**Wheeled landmine detection robot for a training field**

**Who needs it, and why**
- A demining school trains on one field with inert targets. Staff now search every lane on foot.
- It wants one remote-controlled rover that searches ahead of itself, gives a light and sound alarm, and brings back small surface finds.

**Search**
- Lane at least 0.9 m wide, starting at least 350 mm ahead of the tyres.
- Find metal buried 100 mm deep, and tell surface targets from buried ones.
- Pass over targets 80 mm high.

**Driving**
- At least 0.4 m/s; climb 15°.
- With the power off on 15°, creep no faster than 50 mm/s.
- Keep every wheel on the ground when one stands 200 mm above the rest.
- 24 V on board; 30 minutes of mixed work per charge.

**Recovery**
- Lift 0.15 kg objects, up to 60 mm across, from a strip of ground at least 350 mm wide.
- Carry 3 kg of finds.

**Limits**
- At most 45 kg, as two people lift it into a van.
- Parked size within 1.6 x 1.2 m.
- Dry days, dust and wet grass; no rain.
- Trainees must be able to see the electronics at work with the covers on.

**Safety and fit**
- One button on the rover stops every drive; a lost radio link stops the wheels.
- Works with the school's 433 MHz handset and its 24 V charger, which has a three-pin XLR plug.

**Making and cost**
- One rover a year.
- At most 6,000 euros for parts and outside work.
- The maker is a small prototype workshop. It has no budget for moulds or press tools, and its deburring drum takes only small pieces.

---

**What the field asks of the rover**

I size for 43 kg: a 40 kg rover with 3 kg of finds.

- Slope: 43 x 9.81 x sin 15° = 109 N. Soft ground at a tenth of the weight adds about 41 N. On wheels of 130 mm radius that is 150 x 0.13 / 4 = 4.9 N m each.
- Turning on the spot is harder. Each tyre carries 105 N and scrubs sideways at a friction of 0.7. With a 580 mm wheelbase and 708 mm track, each wheel needs 105 x 0.7 x 290/354 x 0.13 = 7.8 N m.
- Worst knocks: a wheel wedged at full motor torque, and the whole rover landing on one wheel at 3 g, which is about 1,270 N.

**1. Four wheels on two rockers**

A rigid four-wheel frame lifts a wheel on the first hump. Six wheels would follow the ground, but another pair with motors adds 5 kg before any hubs, which uses up the mass limit. I choose two rockers, each with two wheels, pivoted on the body.

A wheel raised 200 mm tilts its rocker by asin(200/580) = 20°. The body takes half, so each pivot turns 10°. Rubber buffers end the travel at 12°.

A centre-pivoted bar under the floor links both rockers and holds the body at their mean pitch. Plates and bought rod ends do this for less than a bevel gearbox, and leave both pivot tubes open for cables.

**2. One motor in line with each wheel**

Steered wheels need four more pivots and drives, so the rover skid-steers. One motor a side with a chain saves two motors, but puts 580 mm of chain in grass and grit.

Each wheel gets a 24 V, 75 W gear motor: 13 N m rated against the 7.8 needed. At 37 rpm a 260 mm tyre runs at π x 0.26 x 37/60 = 0.50 m/s. The driver limits the torque to 25 N m.

The wheel runs between two bearings, so the motor shaft carries torque only. The lowest fixed pieces are the 78 mm motor plates and the hub flanges of the same size, 130 - 39 = 91 mm above the ground.

**3. Arches that straddle the tyres**

A straight beam at axle height would sweep the ground between the wheels. Arched bars leave it free: the lower arches' crowns are 349 mm up. Two planes of arches, 112 mm apart, hold both ends of each axle.

They are solid 10 mm square bar in 304 stainless. I estimate 170 MPa at an inner hub's weld with the wheel wedged, against a yield of 205; a stall test must confirm it. The landing is worse: half of 1,270 N on each plane, 255 mm out from the uprights and shared by four bar ends, gives at least 635 x 255 / 4 = 40 N m, or 243 MPa. That is past yield, so struts between upper and lower arches, not in the model yet, must be sized before a drop test. Bending strength goes with the cube of the width, so with the wheel wedged 8 mm bar would see about 330 MPa.

Welding pulls the hubs out of line. They are therefore welded with stock in their bores, and both seats are then cut in one clamping.

**4. A light body with an open tail**

- Frame: welded 20 x 20 x 2 aluminium tube.
- Skin: 5052 sheet, 2 mm for sides and tail, 1.2 mm elsewhere.
- The cab covers batteries and electronics; the bed behind it carries the finds.
- Side windows and a clear roof pane show the electronics. The side windows are open, which lets dust in on the boards; they need clear panes, which aren't drawn yet.
- The metal cab would screen the radio, so the antenna hangs under the floor.

**5. A search loop of plastic pipe**

An aluminium loop would act as a shorted turn beside the winding. The loop is 20 mm PVC pipe, 1,010 mm wide between centres, with 12 turns of wire inside.

It hangs ahead of the nose on two struts. Motors could lower it, but it is set once per lane and the budget is tight, so friction holds it: rubber washers and wing nuts at the nose, and band clips on slit elbows where the loop tilts. Held straight out, the boom weighs about 0.95 kg at 0.4 m, or 1.9 N m per nose hinge; these slip at an estimated 7 to 13 N m. The band clips' grip is still to be measured. A knock folds the boom back instead of breaking it.

Lowered and set level, the front bar leads the tyres by 444 mm, and the sensor noses ride 131 mm up.

**6. A short arm on a traverse**

The shoulder sits 342 mm up and the arm reaches 120 + 140 + 117 = 377 mm. From a fixed base, the edge of a 350 mm strip is √(342² + 175²) = 384 mm away, out of reach. A longer arm would load the shoulder more. Instead, a lead screw carries the arm 437 mm across the tail.

At full stretch the payload, held 14 mm short of the tips, takes 0.15 x 9.81 x 0.363 = 0.53 N m of the shoulder servo's 1.1 rated. The links take roughly as much again, which leaves no reserve, so finds are lifted with the elbow bent. The wrist's pitch servo is also at its limit: the payload takes 0.15 x 9.81 x 0.103 = 0.15 N m of its 0.2, and the hand's own weight about the rest. The hand must therefore hang down as it carries, or get a stronger servo. Hobby servos and printed links suit the budget; industrial joints don't.

The gripper opens 2 x 38 x sin 65° = 69 mm. Its servo gives 0.2 / 0.038 / 2 = 2.6 N per pad. With rubber at a friction of 0.5, that holds 2.6 N against the object's 1.5 N.

**7. Power and stopping**

Two 12 V, 7 Ah lead batteries in series give 168 Wh. If 60 per cent is usable, half an hour allows a mean of 200 W. Four motors at rated current take 400 W, so only mixed work lasts that long.

The stop button cuts the stepper driver and the coils of the drive, arm and brake relays. At rest, each brake relay closes its motor on a resistor. A lost radio link drops the drive and brake relays but leaves the arm its grip.

**Making one rover**

- Skins, sheet brackets and flat plates: laser-cut, and folded where needed. Large sheets are brushed, as the drum can't take them.
- Arches: rolled. Uprights, tubes and pipes: sawn.
- Hubs, axles, flanges, motor plates, collars and acetal bushes: turned.
- Circuit boards: etched, and soldered by hand.
- Arm, boom fork, caps and sensor saddles: printed, so no mould is needed.
- Bought: wheels, gear motors, bearings, servos, stepper, lead screw, guides, encoders, breaker, sensors, pipe fittings.

**Putting it together**

1. Weld frame and rockers; machine the hubs.
2. Fit bearings, wheels, axles, motors and encoders.
3. Thread side panel, pivot blocks, collar and lever onto each rocker's tube.
4. Bolt the blocks to floor and frame, rivet the panels, link the differential.
5. Fit batteries, electronics tray and breaker. Motor and encoder cables run through the pivot tubes and down the arches under ties.
6. Fit bed, traverse and arm; the arm's spare cable lies coiled on the bed.
7. Feed the winding through the pipes as they are cemented; hang the loop.
8. Fit the hood.

For service, six screws free the hood and six the nose cover. A wheel drops out once its motor and the screw in the axle's end are off and the axle is drawn inboard; at the rear the encoder comes off first.

**Check against the brief**

| Target | Verdict |
|---|---|
| Lane 0.9 m | Winding 1.01 m wide; how well it finds metal at its edges is to be tested |
| Light and sound alarm | Fitted: beacon on the roof, siren in the cab; to be tested outdoors |
| 350 mm ahead of tyres | Met: 444 mm |
| Metal 100 mm deep | To be tested |
| Surface or buried | Missed over part of the lane: three sensors, 270 mm apart, see three spots, none in the wheel tracks. Before release the front bar needs a row of smaller ones across the full 0.9 m, light enough for the boom's friction hinges and set closer together than the school's smallest target is wide. The model doesn't have this row yet; it still shows the three sensors |
| Pass over 80 mm | Met on level ground: 91 mm, less a little tyre sag; pitching 3° nose-down lowers the sensors from 131 to 85 mm |
| 0.4 m/s | Met: 0.50 m/s at rated speed |
| Climb 15° | Met on torque: 4.9 of 13 N m; grip on wet grass is to be tested, as it takes a friction of 150 / 407 = 0.37; at a sharp foot of the slope the lowered sensors would touch first, so the loop must be raised there |
| Creep under 50 mm/s | To be tested; estimate 30 |
| One wheel 200 mm up | Met with the loop raised: 10° of 12° |
| 24 V | Met: two 12 V batteries in series |
| 30 minutes | To be tested |
| 0.15 kg, 60 mm | Opening met, 69 mm; with the fingers wide open the tips reach the ground with only about 5 mm to spare, so the lift is to be tested |
| 350 mm strip | Met: 437 mm |
| 3 kg of finds | To be tested on the bed |
| 45 kg | To be weighed; estimates run from 35 to 40 kg |
| 1.6 x 1.2 m | Met: about 1.42 x 1.04 m |
| Dry days, dust, wet grass | To be tested; the pivots have no seals and the side windows no panes, and both must be added first |
| Electronics visible | Met: windows and roof pane |
| Stop button, radio loss | Provided in the circuit; to be tested |
| Handset and charger | 433 MHz antenna and XLR socket fitted; link to be tested; the charger's pin order and current (our fuse is 3 A) are to be asked of the school |
| 6,000 euros | Not costed; printed parts, hobby servos, PVC pipe and hand-set hinges serve it |

Still open: the arm has no brakes and sinks when stopped, so it needs balance springs or the school's consent, which isn't in yet; and the arches have little strength in reserve with a wedged wheel, which the new struts must cover too.

design.py (build123d, millimetres) builds the pieces and their assembly, and ends with product, the parts list, where each made piece names the folder of its shop programs. Its other words: bodies: what moves as one, the first standing still; joins: how the copies of a body hold; joints: a tree, each at 0 in the pose drawn; stops: copies that meet at the end of a range; loops: pins that close a linkage; couples: gears, screws, belts and cables; followers: pushed along until they touch; rolls: how it runs on the floor; cables: drawn only; order: each copy with the way it comes from, and how far; show: about six seconds of the product at work; along: threaded on before the wire is fixed; carries: the load of its use; yearly: how many are made in a year; spec: the ratings, loads, sizes and flows of such a product; drives: what moves each axis; tools: tool points with their payload; unit: two parts of one bought reducer or screw. Part 1 of 5:

FILE: design.py
"""Mine-detecting rover: two arched rockers with four driven wheels, a sheet-metal cab and bed
a pipe detector frame at the nose and a servo arm on a lead-screw traverse at the tail.
x is forward, y left, z up; the origin lies on the floor under the rocker pivot."""
from functools import cache
from math import acos, asin, atan2, cos, degrees, pi, radians, sin, tan

from build123d import *


# ---- Wheels and drives. Sizes named _Y are distances from the centre plane.
AXLE_X, AXLE_Z, WHEEL_Y = 290, 130, 354
TYRE_D, TYRE_W, TREAD_R, TREAD_DEPTH, TREAD_KNOBS = 260, 85, 53, 3, 32
TYRE_RIB_R, TYRE_RIB_Y, TYRE_RIB_D = 104, 40, 2.4  # the ring on each sidewall
RIM_D, RIM_BEAD, RIM_W, RIM_LIP, RIM_WEB, RIM_SEAT, RIM_BOSS = 128, 100, 55, 5.5, 5, 25, 5
WHEEL_PCD, WASHER_T = 58, 1
INNER_BEARING, OUTER_BEARING, BEARING_SEAT = (20, 42, 16), (15, 42, 13), 42  # a double-row 3004 and a 6302, in H7 seats
AXLE_D, AXLE_PLAY, AXLE_TIGHT, AXLE_COLLAR_D, AXLE_FROM_Y = 20, 0.02, 0.01, 24, 278  # g6 through wheel and outer bearing, k5 in the inner one
AXLE_R, SEAT_R, JOURNAL_R = (AXLE_D - AXLE_PLAY) / 2, (INNER_BEARING[0] + AXLE_TIGHT) / 2, (OUTER_BEARING[0] - AXLE_PLAY) / 2
CLIP_GROOVE_D, CLIP_GROOVE_W, CLIP_T = 19, 1.3, 1.2  # DIN 471, 20 x 1.2
HUB_GROOVE_D, HUB_GROOVE_W, HUB_CLIP_T = 44.5, 1.85, 1.75  # DIN 472, 42 x 1.75
AXLE_SOCKET_L, AXLE_TAP_L, END_WASHER = 30, 20, (6.4, 18, 1.6)
AXLE_PILOT_D, AXLE_PILOT_L = 8, 7  # H7, in the axle's end; it centres an encoder's shoulder screw
MOTOR_KEY, MOTOR_KEY_Z, MOTOR_KEYWAY, RUN_OUT_D = (4, 4, 25), 18.5, 7.8, 5  # DIN 6885 A; keyways are measured from the axis
WHEEL_KEY, WHEEL_KEY_Y, WHEEL_KEY_FLOOR, WHEEL_KEYWAY = (6, 6, 18), 319.5, 6.5, 12.8  # DIN 6885 A
FLANGE_D, FLANGE_T, FLANGE_HUB_D, FLANGE_L, SPACER_D, SPACER_WALL = 70, 7, 34, 24.5, 25, 2
SPACER_ROOM = 0.6  # flange, rim and spacer scatter by 0.5 together, and the outer bearing must reach the axle's shoulder
GEARBOX_D, GEARBOX_L, CAN_D, CAN_L = 56, 52, 52, 76
MOTOR_PILOT, MOTOR_PILOT_H, MOTOR_PCD, MOTOR_SHAFT_D, MOTOR_SHAFT_L = 32, 4, 44, 12, 32
PLATE_D, PLATE_T, PLATE_PCD, SPIGOT_BORE, SPIGOT_H, MOTOR_HEAD_D = 78, 7, 67, 36, 2, 10
MOTOR_CAP_D, MOTOR_CAP_GRIP, MOTOR_CAP_ROOM = 64, 28, 16
GLAND_D, GLAND_PITCH, GLAND_AF, GLAND_H, GLAND_THREAD, GLAND_NUT_T = 12, 1.5, 15, 21, 7, 2.8  # cable gland M12 x 1.5
GLAND_R, GLAND_WALL, GLAND_BOSS, DUCT_W, MOTOR_TIE_Y = 36, 3.5, 21, 8, 232
ENCODER_CAP_D, ENCODER_CAP_SKIRT, ENCODER_CAP_H = 70, 12, 15
ENCODER_D, ENCODER_POST_L, ENCODER_COVER_T = 30, 35, 5
ENCODER_POSTS = [(18, 11), (-18, -11)]
TETHER_Z, TETHER_T, TETHER_BORE, TETHER_EYE = ENCODER_CAP_H + ENCODER_POST_L, 0.3, 24, 3.8  # the eyes let the case find its own centre
TETHER_ARM_R, TETHER_ARM_W, TETHER_ARM_ANGLE = 18, 1.5, 150
ROTOR_D, ROTOR_COLLAR_D, ROTOR_WASHER, ROTOR_SCREW_L, ROTOR_SCREW_HEAD = 12, 18, (8.4, 24, 2), 60, (13, 5.5)  # ISO 7379 shoulder screw

# ---- Rockers
PIVOT_Z, ROCKER_SWING = 400, 12  # with the bumper squeezed flat, arch and tyre still clear the stepper and its lead
ARCH_W, ARCH_CORNER, INNER_ARCH_Y, OUTER_ARCH_Y = 10, 1, 297, 409  # solid square bar: 170 MPa at an inner hub, with its wheel wedged at 25 N m
HUB_D, HUB_SHOULDER_D, HUB_SHOULDER_T = 58, 39, 2
SOCKET_X, SOCKET_Z, SOCKET_W, SOCKET_CORNER = 20, 19, ARCH_W + 0.4, 1.5  # where the arches stand in a hub
OUTER_HUB_FROM, OUTER_HUB_TO = -12, 9
INNER_HUB_FROM, INNER_HUB_TO, HUB_FLANGE_T = -17, 7, 6
UPPER_R = AXLE_X + SOCKET_X
LOWER_END_R, LOWER_ANGLE = 90, 65
LOWER_R = LOWER_END_R + (AXLE_X - SOCKET_X - LOWER_END_R) / sin(radians(LOWER_ANGLE))
LOWER_DROP = (LOWER_R - LOWER_END_R) * cos(radians(LOWER_ANGLE))
ARCH_Z = AXLE_Z + SOCKET_Z
TUBE_D, TUBE_WALL, TUBE_FROM_Y, TUBE_L, TUBE_LEAD_IN = 60, 1.5, 95, 320, 0.8
EDGE_BREAK = 0.3  # on cut edges that a hand meets
UPRIGHT_X = (TUBE_D + ARCH_W) / 2
UPRIGHT_FOOT_ANGLE = degrees(asin(UPRIGHT_X / (LOWER_R + ARCH_W / 2)))
UPRIGHT_HEAD_ANGLE = degrees(asin(UPRIGHT_X / (UPPER_R - ARCH_W / 2)))
UPRIGHT_Z = ARCH_Z - LOWER_DROP + (LOWER_R + ARCH_W / 2) * cos(radians(UPRIGHT_FOOT_ANGLE))
UPRIGHT_L = round(ARCH_Z + (UPPER_R - ARCH_W / 2) * cos(radians(UPRIGHT_HEAD_ANGLE)) - UPRIGHT_Z - 0.1, 1)
PLATE_Y = INNER_ARCH_Y + INNER_HUB_FROM
MOTOR_Y = PLATE_Y - PLATE_T
HUB_FACE_Y = OUTER_ARCH_Y + OUTER_HUB_TO
INNER_BEARING_Y = PLATE_Y + SPIGOT_H
OUTER_BEARING_Y = HUB_FACE_Y - HUB_SHOULDER_T - OUTER_BEARING[2]
END_WASHER_Y = OUTER_BEARING_Y + OUTER_BEARING[2]
FLANGE_Y = WHEEL_Y - RIM_SEAT - FLANGE_L
SPACER_Y = WHEEL_Y + RIM_W / 2 + RIM_LIP + RIM_BOSS
SPACER_L = OUTER_BEARING_Y - SPACER_Y - SPACER_ROOM
INNER_GROOVE_Z = INNER_BEARING_Y + INNER_BEARING[2] - INNER_ARCH_Y
OUTER_GROOVE_Z = OUTER_BEARING_Y - HUB_GROOVE_W - OUTER_ARCH_Y
AXLE_GROOVE_Z, AXLE_SEAT_Z, AXLE_COLLAR_Z, AXLE_KEY_Z, AXLE_JOURNAL_Z, AXLE_L = (y - AXLE_FROM_Y for y in (
    INNER_BEARING_Y - CLIP_GROOVE_W, INNER_BEARING_Y + INNER_BEARING[2], FLANGE_Y, WHEEL_KEY_Y, OUTER_BEARING_Y, END_WASHER_Y - 0.3))
ROTOR_SCREW_Y = AXLE_FROM_Y + AXLE_L - AXLE_PILOT_L + 1  # the shoulder ends short of the pilot's floor, so that the head clamps rotor and bearing

# ---- Frame and body
SLEEVE_M5, SLEEVE_M6 = 8, 10  # keep the bolts from crushing the frame's tubes
BOX, BOX_WALL, FRAME_Z, FRAME_Y, TAIL_X, NOSE_X = 20, 2, 325, 282, -310, 320
THIN, THICK, BEND_R, LIP, RELIEF = 1.2, 2, 2, 22, 2
FRAME_TOP = FRAME_Z + BOX
FLOOR_Z = FRAME_TOP + THIN
CROSS_L = 2 * (FRAME_Y - BOX)
BODY_Y, SEAM_Y, RIVET_HOLE = 280, 267.5, 4.1
TAIL_TOP, TAIL_LIP, KNEE_Z, ROOF_Z, ROOF_FROM, ROOF_TO, WAIST_Z, BACK_LEAN = 400, 10, 500, 659.5, 1.5, 216, 466, 9
WALL_REAR, WALL_FRONT = TAIL_X + THICK, NOSE_X - THICK
SMALL_WINDOW = [(28, 531), (71, 531), (71, 621), (36, 621), (28, 585)]
LARGE_WINDOW = [(89, 531), (189, 531), (209, 519), (246, 519), (246, 545), (214, 601), (193, 621), (101, 621), (89, 598)]
ROOF_WINDOW_X, ROOF_WINDOW = 112, (100, 210)
PANE_LAP, PANE_T = 12, 3
FLOOR_RIVETS_X = [-260, -160, -60, 60, 160, 260]  # the riveter passes on each side of the pivot tube
NOSE_RIVETS_Z, TAIL_RIVETS_Z = [375, 425, 475], [364, 384]
ROOF_SCREWS_X, BACK_SCREW_Z, CLINCH_HOLE = [37, 183], 520, 5.4
BED_POST_L, BED_FROM, BED_TO, BED_Y, BED_NOTCH = 30, -299, -56, 277, (34, 18)
BED_Z = FLOOR_Z + BED_POST_L + THIN
BED_POSTS = [(x, y) for x in (-255, -95) for y in (-248, 248)]
GROMMET, GROMMET_LIP = (14, 10), 2  # groove and bore
WIDE_GROMMET, SMALL_GROMMET = (22, 10), (16, 8)  # split, in holes that the cables' plugs pass
COAT_ROOM = 0.2  # the grommets' holes leave room for the powder coat and the laser's scatter
TIE_HEAD = (5, 3.6, 4.7)
NOSE_SOCKETS = {16: (-215, 478), 12: (-165, 376)}  # GX16 for the sensors and GX12 for the winding: y, z
GX = {16: (19, 2.5, 12, 11.5, 13.2, 18, 17, 39), 12: (15, 2, 10, 9.5, 9.6, 14, 13, 34)}  # flange and its thickness, back, front, bore, nut; the plug's body and length
COVER, COVER_Z, HATCH = (364, 98), 437, (320, 60)
COVER_SCREWS = [(y, COVER_Z + z) for y in (-170, 0, 170) for z in (-40, 40)]
BED_GROMMET, FLOOR_GROMMET = (-268, -85), (-272, -215)
BEACON_X, BEACON_D, BEACON_FOOT_D, BEACON_FOOT_H, BEACON_H, BEACON_SCREW_Y = 31, 76, 56, 32, 102, 18
BEACON_FLUTES, BEACON_STUDS = 32, {0: 1, 12: 6, 24: 12, 36: 18}  # studs by their angle from the crown
BREAKER_X, BREAKER_Z, BREAKER_NOSE, BREAKER_DEPTH, POLES = 57.5, 484, (45, 54), 66, (-18, 0, 18)
BREAKER_RAIL_Y = BODY_Y - 1 - BREAKER_DEPTH  # the nose lies in the wall, so that the toggle swings 2.5 inside the rocker's arch
TOGGLE_X, TOGGLE_SUNK, TOGGLE_DRUM, TOGGLE_W, TOGGLE_REACH, TOGGLE_BAR = -9, 3, 14, 12, 10, (7, 48)
TOGGLE_THROW = 2 * int(degrees(acos((TOGGLE_SUNK + TOGGLE_BAR[0] / 2) / TOGGLE_REACH)))
DIN_W, DIN_H, DIN_L, DIN_SCREW = 35, 7.5, 64, 20  # top-hat rail, EN 60715
STAND_X, STAND_BACK_Y, STAND_FOOT, STAND_FACE, STAND_BOLTS_Y = 34, 145, 21, 42, [155, 189]
STAND_Y = BREAKER_RAIL_Y - DIN_H
STOP_X, STOP_Z, STOP_HOLE = 262, 462, 22.3  # 22 mm push-button hole
ANTENNA_AT, ANTENNA_D, ANTENNA_L, ANTENNA_HOLE = (250, 0), 10, 50, 6.5  # under the floor, which is its ground plane
SMA_D, SMA_PITCH, SMA_L, SMA_MATE, SMA_AF, SMA_HEX_T, SMA_BACK = 6.35, 25.4 / 36, 11, 4, 8, 2, 9  # SMA, 1/4-36 UNS
CHARGE_X, CHARGE_HOLE, CHARGE_DEPTH, CHARGE_SCREWS = 200, 24, 22, [(-9.5, 12), (9.5, -12)]  # D-size XLR socket

# ---- Pivots and differential
BLOCK_YS, BLOCK_T, BLOCK_R, BLOCK_BOLT_X, BLOCK_FOOT = [110, 240], 12, 38.5, 45, (106, 18)
BUSH_D, BUSH_TIGHT, BUSH_BORE, BUSH_FLANGE_D, BUSH_FLANGE_T, END_PLAY = 65, 0.09, 60.5, 74, 3, 0.5
COLLAR_D, COLLAR_BORE, COLLAR_W, COLLAR_SCREWS = 75, 60.4, 12, (90, 150)
LEVER_T, LEVER_L, LEVER_W, LEVER_R, LEVER_LUG, LEVER_SLIT, LEVER_SCREW_Z = 12, 105, 30, 38, (28, 50), 3, 43
LEVER_Y = BLOCK_YS[0] + BLOCK_T / 2 + BUSH_FLANGE_T + END_PLAY + LEVER_T / 2
COLLAR_Y = BLOCK_YS[1] - BLOCK_T / 2 - BUSH_FLANGE_T - END_PLAY - COLLAR_W
BALL_W, ROD_END_L, LINK_ROD_L = 16, 36, 140
LINK_Y, LINK_Z = LEVER_Y + LEVER_T / 2 + BALL_W / 2, PIVOT_Z - LEVER_L
BAR_X, BAR_W, BAR_END_W, BAR_BORE = 185, 34, 20, 14
BAR_SWING = round(degrees(asin(LEVER_L * sin(radians(ROCKER_SWING)) / LINK_Y)))
BAR_Z = LINK_Z + BALL_W / 2
POST_D, POST_PIN_D, POST_PIN_L = 20, 11.95, 13.5
POST_H = FRAME_Z - BAR_Z - LEVER_T - 1
BUMPER_D, BUMPER_H, BUMPER_Z = 12, 4, 332.5
LEVER_SLOT = (2 * BLOCK_BOLT_X - BOX, 18)

# ---- Batteries and electronics
BATTERY, BATTERY_X, BATTERY_Y = (65, 151, 94), 112, 75.6
STRAP_W, STRAP_SCREW_X, STRAP_END_X = 40, 47, 55
PAD, PAD_GAP = (40, 30, 5), 3.5  # foam, squeezed by 30 per cent, takes up the batteries' scatter
CHOCK_Y, CHOCK_L, CHOCK_FOOT, CHOCK_LEG, CHOCK_RIVETS = BATTERY_Y + BATTERY[1] / 2 + PAD_GAP, 50, 20, 36, [(-15, 12), (15, 12)]
TRAY_X, TRAY, TRAY_T, TRAY_POST_L = 240, (136, 508), 5, 15
TRAY_WING, TRAY_WINDOW = (82, 186), (96, 136)  # the wings reach back to this x, outboard of this y
TRAY_Z = FLOOR_Z + TRAY_POST_L + TRAY_T
TRAY_POSTS = [(x, s * y) for x, y in ((200, 162), (294, 162), (89, 222)) for s in (-1, 1)]
LUG_T, PILOT, TERMINAL_DEPTH = 4, 2.3, 3
# Cased units: half the distance between the two screws, width, height, fins, and the terminals by their marks
DRIVER = (48, 58, 30, 6, {"+": (35, 8), "-": (35, -8), "rear A": (-35, -22), "rear B": (-35, -13), "control": (-35, 0), "front A": (-35, 13), "front B": (-35, 22)})
CONVERTER = (33, 52, 22, 5, {"in +": (19, -12), "in -": (19, 12), "out +": (-19, -12), "out -": (-19, 12)})
RELAY = (19, 28, 30, 0, {"30": (-7, -7), "87": (7, -7), "85": (-7, 7), "86": (7, 7)})  # contact 30 and 87, coil 85 and 86
FUSE = (19, 20, 24, 0, {"in": (-7, 0), "out": (7, 0)})
FUSE_BLOCK = (26, 26, 24, 0, {f"{branch} {end}": (x, y) for branch, x in (("12 V", -12), ("arm", 0), ("charge", 12)) for end, y in (("in", -7), ("out", 7))})
SERVO_SUPPLY = (*CONVERTER[:2], 28, *CONVERTER[3:])  # the same footprint, with a taller case
BUS = (30, 14, 14, 0, {k + 1: (7.5 * (k - 2.5), 0) for k in range(6)})
MODULES = {"right driver": ((240, -120), DRIVER), "left driver": ((240, 120), DRIVER), "12 V": ((219, -196), CONVERTER), "6 V": ((219, 196), SERVO_SUPPLY),
           "relay": ((283, -190), RELAY), "arm relay": ((283, 190), RELAY), "fuse": ((283, -232), FUSE), "servo fuse": ((219, 238), FUSE),
           "fuses": ((219, -239), FUSE_BLOCK), "bus": ((247, 160), BUS)}
SIREN_AT, SIREN_REACH, SIREN_D, SIREN_H, BATTERY_POLE = (281, 232), 21, 32, 26, 22
MODULE_SCREWS = [(x + k * reach, y) for (x, y), (reach, *_) in (*MODULES.values(), (SIREN_AT, [SIREN_REACH])) for k in (-1, 1)]
BOARD, BOARD_T, BOARD_SPACER = (124, 164), 1.6, 6
BOARD_HOLES = [(x, y) for x in (-57, 57) for y in (-77, 0, 77)]
BOARD_Z = TRAY_Z + BOARD_SPACER
PLUGS = {  # middle of each connector on the main board
    "12 V": (-38, -74), "right driver": (-10, -75), "right brake": (16, -75), "relay": (38, -75),
    "beacon": (-42, 75), "left brake": (-27, 75), "left driver": (-10, 75), "siren": (38, 75),
    "stop": (-55, -65.5), "stepper": (-55, -49), "home": (-55, -34), "right encoder": (-55, -20), "left encoder": (-55, 20), "arm": (-55, 52),
    "sensors": (55, -44), "winding": (55, 30), "arm relay": (55, 62)}
RADIO_AT, PLUG_IN_H = (6, 24), 14  # the radio's place on the main board, and the height of the plug-in modules
BRAKE_BOARD, BRAKE_X, BRAKE_Y = (82, 62), 137, 221
BRAKE_HOLES = [(x, y) for x in (-36, 36) for y in (-26, 26)]
BRAKE_PLUGS = {"rear in": (34, -13), "front in": (34, 13), "rear motor": (-35, -13), "front motor": (-35, 13), "coils": (35, 0)}

# ---- Traverse
SCREW_X, SCREW_Z, LEAD, SCREW_L = -339, 366, 8, 560
GUIDE_X, GUIDE_ZS, GUIDE_D = -324, [302, 398], 8
END_T, END_SCREWS = 4, [(-290, 375), (-276, 365)]
END_PLATE = [(-332, 343), (-332, 294), (-316, 294), (TAIL_X, 320), (TAIL_X, FRAME_TOP), (-258, FRAME_TOP), (-258, 395), (-312, 395), (-315, 406), (-333, 406), (-340, 389)]
END_RELIEF, GUIDE_Y, GUIDE_WASHER = 5, BODY_Y + END_T, (4.3, 12, 1)
BACKING, BACKING_AT = (33, 38), (-282.5, 375)
STEPPER_PLATE_TO, SCREW_PLATE_TO = -362, -352
NEMA_SIDE, NEMA_L, NEMA_HOLES, NEMA_PILOT, NEMA_SHAFT_L = 42.3, 40, 31, 22, 24
COUPLING_Y, COUPLING_L = 272, 25
SCREW_FROM_Y = COUPLING_Y - COUPLING_L / 2 - 0.5
THRUST_COLLAR, THRUST_WASHER, THRUST_PLAY = (8, 16, 8), (10.5, 20, 2), 0.1  # DIN 705 collars take the screw's thrust off the motor
THRUST_YS = [BODY_Y - 1 - THRUST_PLAY - THRUST_COLLAR[2], BODY_Y + END_T + THRUST_WASHER[2] + THRUST_PLAY]
SLIDER, SLIDER_HOLES, SLIDER_Y = (34, 58, 22), (24, 42), -7  # housed ball bush, 8 mm, long: two rows in line take the arm's tilting moment
HOME_L, HOME_W, HOME_FLOOR, HOME_SCREW, STOP_COLLAR_Y = 41, 18, 10, 12, 256  # the stops, on the lower rod
HOME_BLOCK_L, HOME_RIB, STOP_SCREW_L, STOP_SCREW_HEAD = 32, 11, 16, 2.8  # the head of an M4 screw in the block's end is the stop
SWITCH_CASE, SWITCH_BELOW, SWITCH_HOLES, SWITCH_HINGE = (19.8, 10.2, 6.4), 2.9, [(-4.75, 0), (4.75, 0)], (-8.6, 7.6)  # subminiature microswitch
SWITCH_LEVER, SWITCH_ROLLER, SWITCH_LIFT, SWITCH_SWING, SWITCH_TAGS = (16, 0.3, 3.6), (4.8, 3.4), 17, 16.5, [-8, 0.8, 8]  # the roller's diameter, and its rise over the lever
SWITCH_TRIP, SWITCH_OVERTRAVEL = 14.5, 0.7  # it trips within 0.8 of this and bears 1 more; the stop screw is locked one turn past the click
SWITCH_PRESSED = SWITCH_TRIP - SWITCH_OVERTRAVEL
CARRIAGE_FROM, CARRIAGE_TO, CARRIAGE_T, CARRIAGE_BOSS_D = -41, 27, 9, 48
CARRIAGE_X = GUIDE_X - SLIDER[2] / 2
NUT_FLANGE_T, NUT_NOSE, NUT_SCREW = 3.5, 3, 8
HUB_BLOCK = (20, 30, 8)  # where the servos are plugged in
HUB_SOCKETS = [(3.4 * k - 6.8, -1) for k in range(5)] + [(4, 1)]
BASE_SERVO_SEAT, BASE_BEARING_SEAT, BASE_BEARING = 7.5, 16, (25, 37, 7)  # 6805

# ---- Arm
ARM_Y, ARM_Z = -42, 342
SERVO_CASE, SERVO_AXIS, SERVO_EARS, SERVO_UP, SERVO_DOWN = (40.4, 20), 10.1, 54.5, 7.5, 29.2  # standard servo
SERVO_HOLES = [(x, y) for x in (-34.85, 14.65) for y in (-5, 5)]
MICRO_CASE, MICRO_AXIS, MICRO_EARS, MICRO_UP, MICRO_DOWN = (22.8, 12.2), 6.1, 32.3, 6.8, 15.9  # micro servo
MICRO_HOLES = [(-19.2, 0), (8.6, 0)]
EAR_T, HORN_H, HORN_D, HORN_SCREW, MICRO_HORN_SCREW, MICRO_GRIP = 2.5, 14, 20, 7, 6.5, 6
FOOT_X = CARRIAGE_X - BASE_SERVO_SEAT - HORN_H
FOOT_D, FOOT_BACK, FOOT_GRIP, FOOT_CHEEK_T, FOOT_SLOPE, SHOULDER_OUT = 80, 2, 7, 10, 20, 45.5
UPPER_ARM_L, UPPER_ARM_LEAN, UPPER_ARM_T, UPPER_ARM_R, UPPER_ARM_WAIST, UPPER_ARM_GRIP = 120, 13.5, 10, 20, 27, 6.6
FOREARM_L, FOREARM_H, FOREARM_W, FOREARM_GAP = 86, 36, 22, 2
ROLL_Y, ROLL_Z = -13, 5
WRIST_L, WRIST_DROP, WRIST_R, WRIST_CHEEK = 40, 8, 15, 3
ARM_BLEND = 2.5  # on the outer edges of foot, forearm and wrist
HAND_DIP, PALM_Z, PALM_T, JAW_X, JAW_OPEN = 30, 8, 6, 44, 65
JAW_MODULE, JAW_TEETH, JAW_T, JAW_Y, JAW_PIN_D, JAW_PLAY, JAW_EYE_D = 1.5, 18, 8.4, 2, 6, 0.4, 11
JAW_R = JAW_MODULE * JAW_TEETH / 2
CRANK_L, CRANK_W, JAW_LINK, JAW_LINK_W, JAW_LINK_T = 38, 9, (-6, 13), 8, 4  # crank and link keep each finger parallel
FINGER_L, FINGER_T, FINGER_WALL, JAW_PAD, JAW_WASHER = 35, 5, 4, (28, 20, 1.5), (3.2, 9, 0.8)
JAW_FACE_Y = JAW_R - 0.1 - JAW_PAD[2]
JAW_LINK_Z = FINGER_T + 2 * JAW_PLAY  # over the gears' upper face
JAW_PIN_TOP = JAW_LINK_Z + JAW_LINK_T + JAW_PLAY

# ---- Detector
PIPE_D, PIPE_WALL, FITTING_D, FITTING_L, PIPE_STOP, GLUE_GAP, PRINT_PLAY = 20, 1.5, 26, 28, 11, 0.1, 0.3
BOOM_X, BOOM_Z, BOOM_Y, STRUT_L, STRUT_RISE, STRUT_DROP = 362, FRAME_Z + BOX / 2, 200, 184, 42, 60
TEE_Y, STUB_L, LOOP_L, LOOP_Y = 275, 80, 330, 505
KNUCKLE_D, KNUCKLE_T, FRICTION_T, CHEEK_T, KNUCKLE_NECK, KNUCKLE_SEAT, KNUCKLE_L = 36, 12, 2, 6, 21, 32, 50
FRICTION_D = 24
FORK_IN = KNUCKLE_T / 2 + FRICTION_T
FORK_OUT = FORK_IN + CHEEK_T
BRACKET_FOOT_T, BRACKET_BOLT_Y, BOLT_SQUARE, BOOM_BOLT_L = 10, 23, (6, 4), 40
CLAMP_L, CLAMP_SLIT, CLIP_Y, CLIP_BAND, LINER = 45, (3, 18), 38, (12, 0.7), (16, 16.9, 35)  # slits and liner
WINDING_D, LEAD_HOLE_D, LEAD_HOLE_X, STRUT_TIE_X = 5.6, 6, 86, 66
SENSOR_YS, SENSOR_OUT, SENSOR_D, SENSOR_UP, SENSOR_DOWN, SADDLE_L, SADDLE_H = [-270, 0, 270], 22, 18, 25, 45, 46, 24
TILT_X, TILT_Z = BOOM_X + STRUT_L * cos(radians(STRUT_RISE)), BOOM_Z + STRUT_L * sin(radians(STRUT_RISE))
PIPES = {  # cut lengths
    "Strut": STRUT_L - KNUCKLE_SEAT - PIPE_STOP, "Hinge pipe": TEE_Y - BOOM_Y - 2 * PIPE_STOP, "Stub pipe": STUB_L - 2 * PIPE_STOP,
    "Middle pipe": 2 * (TEE_Y - PIPE_STOP), "Wing pipe": LOOP_Y - TEE_Y - 2 * PIPE_STOP,
    "End pipe": LOOP_L - 2 * PIPE_STOP, "Front pipe": 2 * (LOOP_Y - PIPE_STOP)}

X, Y, Z = Vector(1, 0, 0), Vector(0, 1, 0), Vector(0, 0, 1)
CUT = Mode.SUBTRACT


# ================================================================ Features that many pieces use
def polar(r, angle):
    return r * cos(radians(angle)), r * sin(radians(angle))


def ring_of(pcd, start=0, count=4):
    return [polar(pcd / 2, start + k * 360 / count) for k in range(count)]


def grid(across, along):
    return [(i * across / 2, j * along / 2) for i in (-1, 1) for j in (-1, 1)]


def back_x(z):
    """The cab's sloping back at height z."""
    return ROOF_FROM - (ROOF_Z - z) * tan(radians(BACK_LEAN))


def rod(d, start, end, mode=Mode.ADD):
    """A cylinder from point to point."""
    way = Vector(end) - Vector(start)
    with Locations(Plane(start, z_dir=way)):
        Cylinder(d / 2, way.length, align=(Align.CENTER, Align.CENTER, Align.MIN), mode=mode)


def disc(d, z0, z1, at=(0, 0), mode=Mode.ADD):
    rod(d, (*at, z0), (*at, z1), mode)


def holes(d, places, z0, z1):
    for place in places:
        disc(d, z0, z1, place, CUT)


def slab(xs, ys, zs, mode=Mode.ADD):
    """A box between pairs of coordinates."""
    with Locations(tuple(sum(pair) / 2 for pair in (xs, ys, zs))):
        Box(*(abs(b - a) for a, b in (xs, ys, zs)), mode=mode)


def outline(points, plane=Plane.XY, radius=0):
    """A sketch of a polygon, with its corners rounded."""
    with BuildSketch(plane) as sketch:
        with BuildLine():
            Polyline(*points, close=True)
        make_face()
        if radius:
            fillet(sketch.vertices(), radius)
    return sketch.sketch


def turn(points, mode=Mode.ADD):
    """Revolves a half section (radius, z) about z."""
    revolve(outline(points, Plane.XZ), Axis.Z, mode=mode)


def hexagon(across_flats, z0, z1, mode=Mode.ADD, start=0, at=(0, 0)):
    extrude(outline([(at[0] + x, at[1] + y) for x, y in ring_of(across_flats / cos(pi / 6), start, 6)], Plane.XY.offset(z0)), z1 - z0, dir=Z, mode=mode)


def bent(points, t, plane):
    """Section of bent sheet: one face runs through the points, the metal lies to their left."""
    line = [Vector(p) for p in points]
    ways = [(b - a).normalized() for a, b in zip(line, line[1:])]
    lefts = [Z.cross(w) for w in ways]
    other = [p + (a + b) * (t / (1 + a.dot(b))) for p, a, b in zip(line, lefts[:1] + lefts, lefts + lefts[-1:])]
    with BuildSketch(plane) as sketch:
        with BuildLine():
            Polyline(*line, *other[::-1], close=True)
        make_face()
        for k in range(1, len(line) - 1):
            inner, outer = (other[k], line[k]) if ways[k - 1].cross(ways[k]).Z > 0 else (line[k], other[k])
            fillet(sketch.vertices().sort_by_distance(inner)[0], BEND_R)
            fillet(sketch.vertices().sort_by_distance(outer)[0], BEND_R + t)
    return sketch.sketch


def flange(start, end, t, width):
    """Folds a flange down from a sheet whose top face is z = 0. It runs along the edge from start to end, which has the sheet to its left."""
    a, b = Vector(start), Vector(end)
    way = (b - a).normalized()
    inward, depth = Z.cross(way), BEND_R + t + 1.5
    ends = (a - way * RELIEF, b + way * RELIEF)
    extrude(outline([ends[0] - inward, ends[1] - inward, ends[1] + inward * depth, ends[0] + inward * depth]), t, dir=-Z, mode=CUT)
    extrude(bent([(depth + 1, 0), (0, 0), (0, -width)], t, Plane(a, x_dir=inward, z_dir=way)), (b - a).length, dir=way)


def break_edges(t, size):
    """Breaks the outline and the windows of a piece that is cut from a wall t thick, on both faces; size 0 leaves them as cut."""
    cut, skin = [], set()
    for face in faces():
        rim = face.edges()
        if 2 * face.area / sum(edge.length for edge in rim) < t + 0.01:  # a cut face is no wider than the wall
            cut += rim
        else:
            skin.update(rim)
    if size:
        chamfer([edge for edge in cut if edge in skin and not edge.is_closed], size)


# ================================================================ Rockers
@cache
def make_upper_arch():
    with BuildPart() as arch:
        with BuildSketch(Plane.XZ):
            with Locations((UPPER_R, 0)):
                RectangleRounded(ARCH_W, ARCH_W, ARCH_CORNER)
        revolve(axis=Axis.Z, revolution_arc=180)
    return arch.part


@cache
def make_lower_arch():
    foot = AXLE_X - SOCKET_X
    knee_x, knee_y = polar(LOWER_R, 90 - LOWER_ANGLE)
    with BuildPart() as arch:
        with BuildLine() as path:
            RadiusArc((foot, 0), (knee_x, knee_y - LOWER_DROP), -LOWER_END_R)
            RadiusArc((knee_x, knee_y - LOWER_DROP), (-knee_x, knee_y - LOWER_DROP), -LOWER_R)
            RadiusArc((-knee_x, knee_y - LOWER_DROP), (-foot, 0), -LOWER_END_R)
        with BuildSketch(Plane.XZ):
            with Locations((foot, 0)):
                RectangleRounded(ARCH_W, ARCH_W, ARCH_CORNER)
        sweep(path=path.line)
    return arch.part


@cache
def make_upright():
    foot, head = (ARCH_W * tan(radians(a)) for a in (UPRIGHT_FOOT_ANGLE, UPRIGHT_HEAD_ANGLE))
    with BuildPart() as upright:
        with BuildSketch(Plane.XY.offset(-ARCH_W)):
            RectangleRounded(ARCH_W, ARCH_W, ARCH_CORNER)
        extrude(amount=UPRIGHT_L + 2 * ARCH_W)
        mitres = outline([(-ARCH_W, foot), (ARCH_W, -foot), (ARCH_W, UPRIGHT_L - head), (-ARCH_W, UPRIGHT_L + head)], Plane.XZ)
        extrude(mitres, ARCH_W, both=True, mode=Mode.INTERSECT)
    return upright.part


@cache
def make_pivot_tube():
    r, bore = TUBE_D / 2, TUBE_D / 2 - TUBE_WALL
    with BuildPart() as tube:
        turn([(bore + EDGE_BREAK, 0), (r - TUBE_LEAD_IN, 0), (r, TUBE_LEAD_IN), (r, TUBE_L - EDGE_BREAK), (r - EDGE_BREAK, TUBE_L),
              (bore + EDGE_BREAK, TUBE_L), (bore, TUBE_L - EDGE_BREAK), (bore, EDGE_BREAK)])
        rod(5.1, (-TUBE_D, 0, LEVER_Y - TUBE_FROM_Y), (TUBE_D, 0, LEVER_Y - TUBE_FROM_Y), CUT)  # for the lever's pin screw
    return tube.part


def arch_sockets():
    with BuildSketch(Plane.XZ.offset(-SOCKET_Z)) as sockets:
        with Locations((-SOCKET_X, 0), (SOCKET_X, 0)):
            RectangleRounded(SOCKET_W, SOCKET_W, SOCKET_CORNER)
    extrude(sockets.sketch, HUB_D / 2, dir=Y, mode=CUT)


@cache
def make_outer_hub():
    r, seat, lip = HUB_D / 2, BEARING_SEAT / 2, HUB_SHOULDER_D / 2
    z0, z1 = OUTER_HUB_FROM, OUTER_HUB_TO
    with BuildPart() as hub:
        turn([(seat + 1, z0), (r - 1, z0), (r, z0 + 1), (r, z1 - 1), (r - 1, z1), (lip, z1), (lip, z1 - HUB_SHOULDER_T), (seat, z1 - HUB_SHOULDER_T), (seat, z0 + 1)])
        disc(HUB_GROOVE_D, OUTER_GROOVE_Z, OUTER_GROOVE_Z + HUB_GROOVE_W, mode=CUT)
        arch_sockets()
    return hub.part


@cache
def make_inner_hub():
    r, rim, seat = HUB_D / 2, PLATE_D / 2, BEARING_SEAT / 2
    z0, z1 = INNER_HUB_FROM, INNER_HUB_TO
    with BuildPart() as hub:
        turn([(seat + 0.5, z0), (rim - 0.5, z0), (rim, z0 + 0.5), (rim, z0 + HUB_FLANGE_T - 0.5), (rim - 0.5, z0 + HUB_FLANGE_T), (r, z0 + HUB_FLANGE_T),
              (r, z1 - 0.5), (r - 0.5, z1), (seat, z1), (seat, z0 + 0.5)])
        disc(HUB_GROOVE_D, INNER_GROOVE_Z, INNER_GROOVE_Z + HUB_GROOVE_W, mode=CUT)
        arch_sockets()
        holes(5, ring_of(PLATE_PCD), z0, z0 + HUB_FLANGE_T)  # M5
    return hub.part


# ================================================================ Wheel drives
def key(size, foot, mode=Mode.ADD):
    """A round-ended key, or its seat, along z; it stands on the point foot and rises away from the axis."""
    width, height, length = size
    with BuildSketch(Plane(foot, x_dir=Z, z_dir=Vector(foot[0], 0, 0))) as sketch:
        SlotOverall(length, width)
    extrude(sketch.sketch, height, mode=mode)


@cache
def make_axle():
    """With its inner bearing and key it draws out inboard, so that the wheel comes off."""
    r, socket, collar, pilot, floor = AXLE_R, MOTOR_SHAFT_D / 2, AXLE_COLLAR_D / 2, AXLE_PILOT_D / 2, AXLE_L - AXLE_PILOT_L
    with BuildPart() as axle:
        turn([(socket + 0.5, 0), (SEAT_R - 0.5, 0), (SEAT_R, 0.5), (SEAT_R, AXLE_SEAT_Z), (collar, AXLE_SEAT_Z), (collar, AXLE_COLLAR_Z), (r, AXLE_COLLAR_Z),
              (r, AXLE_JOURNAL_Z - 0.5), (r - 0.5, AXLE_JOURNAL_Z), (JOURNAL_R, AXLE_JOURNAL_Z), (JOURNAL_R, AXLE_L - 1), (JOURNAL_R - 1, AXLE_L),
              (pilot + 0.3, AXLE_L), (pilot, AXLE_L - 0.3), (pilot, floor), (pilot - 0.1, floor), (pilot - 0.1, floor - 0.7),
              (3, floor - 1.2), (3, AXLE_L - AXLE_TAP_L), (2.5, AXLE_L - AXLE_TAP_L), (2.5, AXLE_L - AXLE_TAP_L - 4), (0, AXLE_L - AXLE_TAP_L - 5.5),  # M6
              (0, AXLE_SOCKET_L + 4.5), (socket - 0.1, AXLE_SOCKET_L + 1), (socket - 0.1, AXLE_SOCKET_L), (socket, AXLE_SOCKET_L), (socket, 0.5)])
        turn([(CLIP_GROOVE_D / 2, AXLE_GROOVE_Z), (collar, AXLE_GROOVE_Z), (collar, AXLE_GROOVE_Z + CLIP_GROOVE_W), (CLIP_GROOVE_D / 2, AXLE_GROOVE_Z + CLIP_GROOVE_W)], CUT)
        rod(RUN_OUT_D, (0, 0, AXLE_SOCKET_L), (collar, 0, AXLE_SOCKET_L), CUT)  # the keyway runs out here
        slab((0, MOTOR_KEYWAY), (-MOTOR_KEY[0] / 2, MOTOR_KEY[0] / 2), (0, AXLE_SOCKET_L), CUT)
        key(WHEEL_KEY, (-WHEEL_KEY_FLOOR, 0, AXLE_KEY_Z), CUT)
    return axle.part


@cache
def make_wheel_key():
    with BuildPart() as part:
        key(WHEEL_KEY, (WHEEL_KEY_FLOOR, 0, 0))
    return part.part


@cache
def make_wheel_spacer():
    with BuildPart() as spacer:
        disc(SPACER_D, 0, SPACER_L)
        disc(SPACER_D - 2 * SPACER_WALL, 0, SPACER_L, mode=CUT)
    return spacer.part


@cache
def make_drive_flange():
    bore, hub, rim, neck = AXLE_D / 2, FLANGE_HUB_D / 2, FLANGE_D / 2, FLANGE_L - FLANGE_T
    with BuildPart() as part:
        turn([(bore + 0.5, 0), (hub - 0.5, 0), (hub, 0.5), (hub, neck), (rim - 0.5, neck), (rim, neck + 0.5), (rim, FLANGE_L - 0.5), (rim - 0.5, FLANGE_L),
              (bore + 0.5, FLANGE_L), (bore, FLANGE_L - 0.5), (bore, 0.5)])
        holes(5, ring_of(WHEEL_PCD, 45), neck, FLANGE_L)  # M5
        slab((0, WHEEL_KEYWAY), (-WHEEL_KEY[0] / 2, WHEEL_KEY[0] / 2), (0, FLANGE_L), CUT)
    return part.part


@cache
def make_motor_plate():
    """Its spigot centres the motor in the hub's bore and holds the bearing's outer ring against the circlip.
    Its screws are tightened last, while the wheel is turned, so that the motor settles on the axle within the spigot's play."""
    bore, rim, spigot, relief = MOTOR_PILOT / 2, PLATE_D / 2, BEARING_SEAT / 2 - 0.02, SPIGOT_BORE / 2
    top = PLATE_T + SPIGOT_H
    with BuildPart() as plate:
        turn([(bore + 0.5, 0), (rim - 0.5, 0), (rim, 0.5), (rim, PLATE_T - 0.5), (rim - 0.5, PLATE_T), (spigot, PLATE_T), (spigot, top - 0.4), (spigot - 0.4, top),
              (relief, top), (relief, MOTOR_PILOT_H), (bore, MOTOR_PILOT_H), (bore, 0.5)])
        holes(5.5, ring_of(MOTOR_PCD, 45) + ring_of(PLATE_PCD), 0, top)
        holes(MOTOR_HEAD_D, ring_of(MOTOR_PCD, 45), MOTOR_PILOT_H, top)
    return plate.part


@cache
def make_motor_cap():
    """Covers the brushes and terminals; z = 0 is the motor's rear face. The cable comes along the motor, through a gland and a duct at +y."""
    end, cone, wall, duct = -MOTOR_CAP_ROOM, MOTOR_CAP_D / 2 - 7, MOTOR_CAP_GRIP - GLAND_WALL, GLAND_R + DUCT_W / 2
    with BuildPart() as cap:
        with BuildSketch(Plane.XY.offset(end)):
            Circle(MOTOR_CAP_D / 2)
            SlotCenterPoint((0, GLAND_R / 2), (0, GLAND_R), GLAND_BOSS)
        extrude(amount=MOTOR_CAP_GRIP - end)
        turn([(0, end), (cone, end), (cone + MOTOR_CAP_GRIP - end, MOTOR_CAP_GRIP), (0, MOTOR_CAP_GRIP)], Mode.INTERSECT)
        with PolarLocations(MOTOR_CAP_D / 2, 12, 15):
            with Locations((0, 0, MOTOR_CAP_GRIP / 2 - 4)):
                Box(3, 4, MOTOR_CAP_GRIP + 8)
        turn([(0, 3 - MOTOR_CAP_ROOM), (20, 3 - MOTOR_CAP_ROOM), (CAN_D / 2 - 2, 7 - MOTOR_CAP_ROOM), (CAN_D / 2 - 2, 0), (CAN_D / 2 + 0.15, 0),
              (CAN_D / 2 + 0.15, MOTOR_CAP_GRIP - 1), (CAN_D / 2 + 1, MOTOR_CAP_GRIP), (0, MOTOR_CAP_GRIP)], CUT)
        extrude(outline([(0, end + 3), (cone - 1, end + 3), (duct, end + 4 + duct - cone), (duct, wall), (0, wall)], Plane.YZ), DUCT_W / 2, both=True, mode=CUT)
        disc(GLAND_D + PRINT_PLAY, MOTOR_CAP_GRIP - GLAND_THREAD - 1, MOTOR_CAP_GRIP, (0, GLAND_R), CUT)
        nut, low = GLAND_AF + PRINT_PLAY, wall - GLAND_NUT_T - PRINT_PLAY
        slab((-nut / 2, nut / 2), (0, GLAND_R), (low, wall), CUT)  # the lock nut slides in from the bore, and can't turn
        hexagon(nut, low, wall, CUT, 30, (0, GLAND_R))
        slab((-CAN_D / 2 - 1.5, CAN_D / 2 + 1.5), (-1, 1), (end + 7, MOTOR_CAP_GRIP), CUT)  # two grooves, of which the lower one drains the cap
        rod(5, (0, 0, MOTOR_CAP_GRIP / 2), (0, -MOTOR_CAP_D, MOTOR_CAP_GRIP / 2), CUT)  # M4 insert
    return cap.part


@cache
def make_gland():
    r = GLAND_AF / 2
    with BuildPart() as gland:
        turn([(0, -GLAND_THREAD), (GLAND_D / 2 - 0.7, -GLAND_THREAD), (GLAND_D / 2, 0.7 - GLAND_THREAD), (GLAND_D / 2, 0), (r - 0.3, 0), (r - 0.3, GLAND_H - 5),
              (r - 1.2, GLAND_H - 2), (r - 3, GLAND_H), (0, GLAND_H)])
        hexagon(GLAND_AF, 1, 5)
        hexagon(GLAND_AF, 6, 13.5)
        disc(7, -GLAND_THREAD, GLAND_H, mode=CUT)
    return gland.part


@cache
def make_encoder_cap():
    """Sits over a rear hub, clocked by the arches; z = 0 is the hub's face."""
    with BuildPart() as cap:
        disc(ENCODER_CAP_D, -ENCODER_CAP_SKIRT, ENCODER_CAP_H)
        chamfer(cap.edges().sort_by(Axis.Z)[-1], 2)
        disc(HUB_D + 0.3, -ENCODER_CAP_SKIRT, 0, mode=CUT)
        disc(30, 0, 4, mode=CUT)
        disc(ROTOR_D + 3, 0, ENCODER_CAP_H, mode=CUT)
        for x in (-SOCKET_X, SOCKET_X):
            slab((x - 8, x + 8), (0, HUB_D), (-ENCODER_CAP_SKIRT, -2), CUT)
            slab((x, 2 * x), (16, HUB_D), (-ENCODER_CAP_SKIRT, -2), CUT)
        holes(4, ENCODER_POSTS, 0, ENCODER_CAP_H)  # M3 inserts
        rod(5, (0, 0, -ENCODER_CAP_SKIRT / 2), (0, -HUB_D, -ENCODER_CAP_SKIRT / 2), CUT)  # M4 insert
    return cap.part


def tyre_section(crown, side):
    """Outline from bead to bead, for a crown radius and a half width."""
    bead, lip = RIM_W / 2 - (TYRE_W / 2 - side), RIM_D / 2 + 0.5
    foot = RIM_BEAD / 2 + (TYRE_W / 2 - side) / 3
    shoulder = (crown - 12, side - 9)
    with BuildSketch(Plane.XZ) as section:
        with BuildLine():
            Polyline((lip, -bead), (foot, -bead), (foot, bead), (lip, bead))
            ThreePointArc((lip, bead), (93, side), shoulder)
            ThreePointArc(shoulder, (crown, 0), (shoulder[0], -shoulder[1]))
            ThreePointArc((shoulder[0], -shoulder[1]), (93, -side), (lip, -bead))
        make_face()
    return section.sketch


@cache
def make_tyre():
    crown, pitch = TYRE_D / 2 - 0.35, 360 / TREAD_KNOBS
    rows = [(0, 0), (13, 0.5), (-13, 0.5), (26, 0), (-26, 0)]  # lean on the crown, stagger
    with BuildPart() as tyre:
        revolve(tyre_section(crown - TREAD_DEPTH, TYRE_W / 2), Axis.Z)
        with Locations((0, 0, -TYRE_RIB_Y), (0, 0, TYRE_RIB_Y)):
            Torus(TYRE_RIB_R, TYRE_RIB_D / 2)
        centre = Pos(crown - TREAD_R, 0, 0)
        knob = lambda lean, stagger: [Rot(0, 0, (k + stagger) * pitch) * centre * Rot(0, 90 - lean, 0) * Pos(0, 0, TREAD_R) for k in range(TREAD_KNOBS)]
        with Locations(*[place for row in rows for place in knob(*row)]):
            Box(13.4, 13.4, 7, rotation=(0, 0, 45), align=(Align.CENTER, Align.CENTER, Align.MAX))
        with Locations(*[place * Pos(0, 0, -0.8) for lean in (42, -42) for place in knob(lean, 0.5)]):
            Box(12, 15, 9, align=(Align.CENTER, Align.CENTER, Align.MAX))
        revolve(tyre_section(crown - TREAD_DEPTH - 8, TYRE_W / 2 - 8), Axis.Z, mode=CUT)  # the air in its inner tube
    return tyre.part

@cache
def make_rim():
    lip, bead, half, web, boss = RIM_D / 2, RIM_BEAD / 2, RIM_W / 2, RIM_WEB / 2, 17
    face = half + RIM_LIP
    side = [(bead, half), (lip, half), (lip, face - 1.5), (lip - 2, face), (bead + 1, face - 1), (bead - 4, half - 3), (bead - 5, web), (boss, web)]
    with BuildPart() as rim:
        turn(side + [(boss, face + RIM_BOSS), (AXLE_D / 2 + 0.1, face + RIM_BOSS), (AXLE_D / 2 + 0.1, -RIM_SEAT), (boss, -RIM_SEAT)] + [(r, -z) for r, z in side[::-1]])
        for angle in range(0, 360, 90):
            rib = outline([(boss - 1, 1 - RIM_SEAT), (bead - 3, -half + 6), (bead - 3, half - 4), (boss - 1, face)], Plane.XZ.rotated((0, 0, angle)))
            extrude(rib, 2, both=True)
        for place in ring_of(WHEEL_PCD, 45):
            disc(12, -RIM_SEAT, 0, place)
        holes(5.5, ring_of(WHEEL_PCD, 45), -RIM_SEAT, web)
    return rim.part


@cache
def make_gearbox():
    with BuildPart() as gearbox:
        disc(GEARBOX_D, -GEARBOX_L, 0)
        chamfer(gearbox.edges().filter_by(GeomType.CIRCLE), 1)
        disc(MOTOR_PILOT - 0.04, 0, MOTOR_PILOT_H)
        disc(MOTOR_SHAFT_D + 0.1, -12, MOTOR_PILOT_H, mode=CUT)
        holes(5, ring_of(MOTOR_PCD, 45), -11, 0)
    return gearbox.part


@cache
def make_motor_can():
    rear = -GEARBOX_L - CAN_L
    with BuildPart() as can:
        disc(CAN_D, rear, -GEARBOX_L)
        disc(16, rear - 3, rear)
        for x in (-4, 4):
            slab((x - 0.4, x + 0.4), (12, 17), (rear - 8, rear))  # blade terminals
    return can.part


@cache
def make_motor_shaft():
    with BuildPart() as shaft:
        disc(MOTOR_SHAFT_D - 0.02, -11.9, MOTOR_SHAFT_L)
        chamfer(shaft.edges().sort_by(Axis.Z)[-1], 0.5)
        key(MOTOR_KEY, (MOTOR_KEYWAY - 0.3 - MOTOR_KEY[1], 0, MOTOR_KEY_Z))  # sold with its key
    return shaft.part


@cache
def make_encoder_case():
    """It rides on its rotor's bearings; the tether is clamped under its end cover."""
    top = TETHER_Z + ENCODER_COVER_T
    with BuildPart() as case:
        disc(ENCODER_D, ENCODER_CAP_H + 3, TETHER_Z)
        disc(TETHER_BORE, TETHER_Z, top)
        disc(ENCODER_D, TETHER_Z + TETHER_T, top)
        disc(ROTOR_D + 0.1, 0, top, mode=CUT)
        disc(ROTOR_COLLAR_D + 0.1, TETHER_Z - 1.2, top, mode=CUT)
    return case.part


@cache
def make_encoder_tether():
    """A spring leaf with two curved arms: it keeps the case from turning, and gives way to run-out and end float."""
    with BuildPart() as tether:
        with BuildSketch(Plane.XY.offset(TETHER_Z)):
            Circle(ENCODER_D / 2)
            for x, y in ENCODER_POSTS:
                eye = degrees(atan2(y, x))
                with BuildLine(mode=Mode.PRIVATE) as arm:
                    CenterArc((0, 0), TETHER_ARM_R, eye, TETHER_ARM_ANGLE)
                SlotArc(arm.edge(), TETHER_ARM_W)
                SlotCenterPoint(polar(ENCODER_D / 2, eye + TETHER_ARM_ANGLE), polar(TETHER_ARM_R - 0.5, eye + TETHER_ARM_ANGLE), 3)
            with Locations(*ENCODER_POSTS):
                Circle(TETHER_EYE / 2 + 2.4)
                Circle(TETHER_EYE / 2, mode=CUT)
            Circle(TETHER_BORE / 2, mode=CUT)
        extrude(amount=TETHER_T)
    return tether.part


@cache
def make_encoder_rotor():
    start, seat, top = END_WASHER_Y + ROTOR_WASHER[2] - HUB_FACE_Y, ROTOR_SCREW_Y + ROTOR_SCREW_L - HUB_FACE_Y, TETHER_Z + ENCODER_COVER_T + 6
    bore, r, collar, head = AXLE_PILOT_D / 2, ROTOR_D / 2, ROTOR_COLLAR_D / 2, ROTOR_SCREW_HEAD[0] / 2 + 0.2
    with BuildPart() as rotor:
        turn([(bore, start), (r, start), (r, TETHER_Z - 1), (collar, TETHER_Z - 1), (collar, top - 1), (collar - 1, top), (head, top), (head, seat), (bore, seat)])
    return rotor.part


@cache
def make_rotor_screw():
    """ISO 7379, M6; z = 0 is the end of its ground shoulder."""
    r, head, top = (AXLE_PILOT_D - AXLE_PLAY) / 2, ROTOR_SCREW_HEAD[0] / 2, ROTOR_SCREW_L + ROTOR_SCREW_HEAD[1]
    with BuildPart() as screw:
        turn([(0, -11), (2.4, -11), (3, -10.4), (3, -2.6), (2.3, -2.6), (2.3, 0), (r - 0.3, 0), (r, 0.3), (r, ROTOR_SCREW_L), (head, ROTOR_SCREW_L), (head, top - 0.5), (head - 0.5, top), (0, top)])
        hexagon(4, top - 3.3, top, CUT)
    return screw.part


@cache
def make_circlip():
    inner = CLIP_GROOVE_D / 2
    with BuildPart() as clip:
        with BuildSketch():
            with Locations((0, 0.5)):
                Circle(inner + 2.1)
            with Locations((0, -inner - 1)):
                Rectangle(11.6, 5)
            Circle(inner, mode=CUT)
            Rectangle(3.6, 2 * inner, align=(Align.CENTER, Align.MAX), mode=CUT)
            with Locations((-3.8, -inner - 1.4), (3.8, -inner - 1.4)):
                Circle(1, mode=CUT)
        extrude(amount=CLIP_T)
    return clip.part


@cache
def make_hub_circlip():
    outer = HUB_GROOVE_D / 2
    with BuildPart() as clip:
        with BuildSketch():
            Circle(outer)
            with Locations((0, -1)):
                Circle(outer - 3.1, mode=CUT)
            with Locations((-6.3, 3.9 - outer), (6.3, 3.9 - outer)):
                Circle(2.8)
                Circle(1.25, mode=CUT)
            Rectangle(7.1, 2 * outer, align=(Align.CENTER, Align.MAX), mode=CUT)
            Circle(outer, mode=Mode.INTERSECT)
        extrude(amount=HUB_CLIP_T)
    return clip.part


def tie_strap(loop, side, tail):
    """A cable tie round a sketch, with its head where x = side."""
    with BuildSketch() as strap:
        add(loop)
        offset(amount=1)
        add(loop, mode=CUT)
    extrude(strap.sketch, 1.8, both=True)
    slab((side + 0.5, side + 5), (-3, 3), (-3, 3))
    slab((side + 1, side + 5 + tail), (-0.5, 0.5), (-1.8, 1.8))


@cache
def make_cable_tie(lead=5.6):
    """Round an arch at the origin and a cable beside it, at +y."""
    half = [(ARCH_W / 2, -ARCH_W / 2), (ARCH_W / 2, ARCH_W / 2), (lead / 3, ARCH_W / 2 + lead)]
    with BuildPart() as tie:
        tie_strap(outline(half + [(-x, y) for x, y in half[::-1]], radius=ARCH_CORNER), ARCH_W / 2, 14)
    return tie.part


@cache
def make_round_tie(d, lead):
    """Round a pipe or gearbox at the origin and a cable beside it, at +y."""
    rise = degrees(asin((d - lead) / (d + lead)))
    (x0, y0), (x1, y1) = polar(d / 2, rise), polar(lead / 2, rise)
    y1 += (d + lead) / 2
    with BuildPart() as tie:
        with BuildSketch(mode=Mode.PRIVATE) as loop:
            with BuildLine():
                ThreePointArc((-x0, y0), (0, -d / 2), (x0, y0))
                Line((x0, y0), (x1, y1))
                ThreePointArc((x1, y1), (0, d / 2 + lead), (-x1, y1))
                Line((-x1, y1), (-x0, y0))
            make_face()
        tie_strap(loop.sketch, d / 2, 0)
    return tie.part


# ================================================================ Frame and body
def box_tube(length):
    """Square tube along x, centred, standing on z = 0."""
    slab((-length / 2, length / 2), (-BOX / 2, BOX / 2), (0, BOX))
    slab((-length / 2, length / 2), (BOX_WALL - BOX / 2, BOX / 2 - BOX_WALL), (BOX_WALL, BOX - BOX_WALL), CUT)


RAIL_MID = (TAIL_X + NOSE_X) / 2
RAIL_HOLES = [(x - RAIL_MID, SEAM_Y - FRAME_Y + BOX / 2) for x in FLOOR_RIVETS_X]
PIVOT_BAR_HOLES = [(s * y, 0) for s in (-1, 1) for y in BLOCK_YS]
STAND_HOLES = [(-y, 0) for y in STAND_BOLTS_Y]
BRACKET_BOLTS_Y = [s * BOOM_Y + k * BRACKET_BOLT_Y for s in (-1, 1) for k in (-1, 1)]
END_BAR_RIVETS_Y = [-130, 0, 130]


def side_rail(hand):
    with BuildPart() as rail:
        box_tube(NOSE_X - TAIL_X)
        break_edges(BOX_WALL, EDGE_BREAK)
        holes(RIVET_HOLE, [(x, hand * y) for x, y in RAIL_HOLES], BOX / 2, BOX)
    return rail.part


def make_left_rail():
    return side_rail(1)


def make_right_rail():
    return side_rail(-1)


def pivot_bar(stand_holes):
    with BuildPart() as bar:
        box_tube(CROSS_L)
        holes(6.6, PIVOT_BAR_HOLES, 0, BOX)
        holes(SLEEVE_M6 + 0.2, PIVOT_BAR_HOLES, 0, BOX_WALL)
        holes(5.5, stand_holes, 0, BOX)
        holes(SLEEVE_M5 + 0.1, stand_holes, 0, BOX_WALL)
    return bar.part


def make_rear_pivot_bar():
    return pivot_bar([])


def make_front_pivot_bar():
    return pivot_bar(STAND_HOLES)
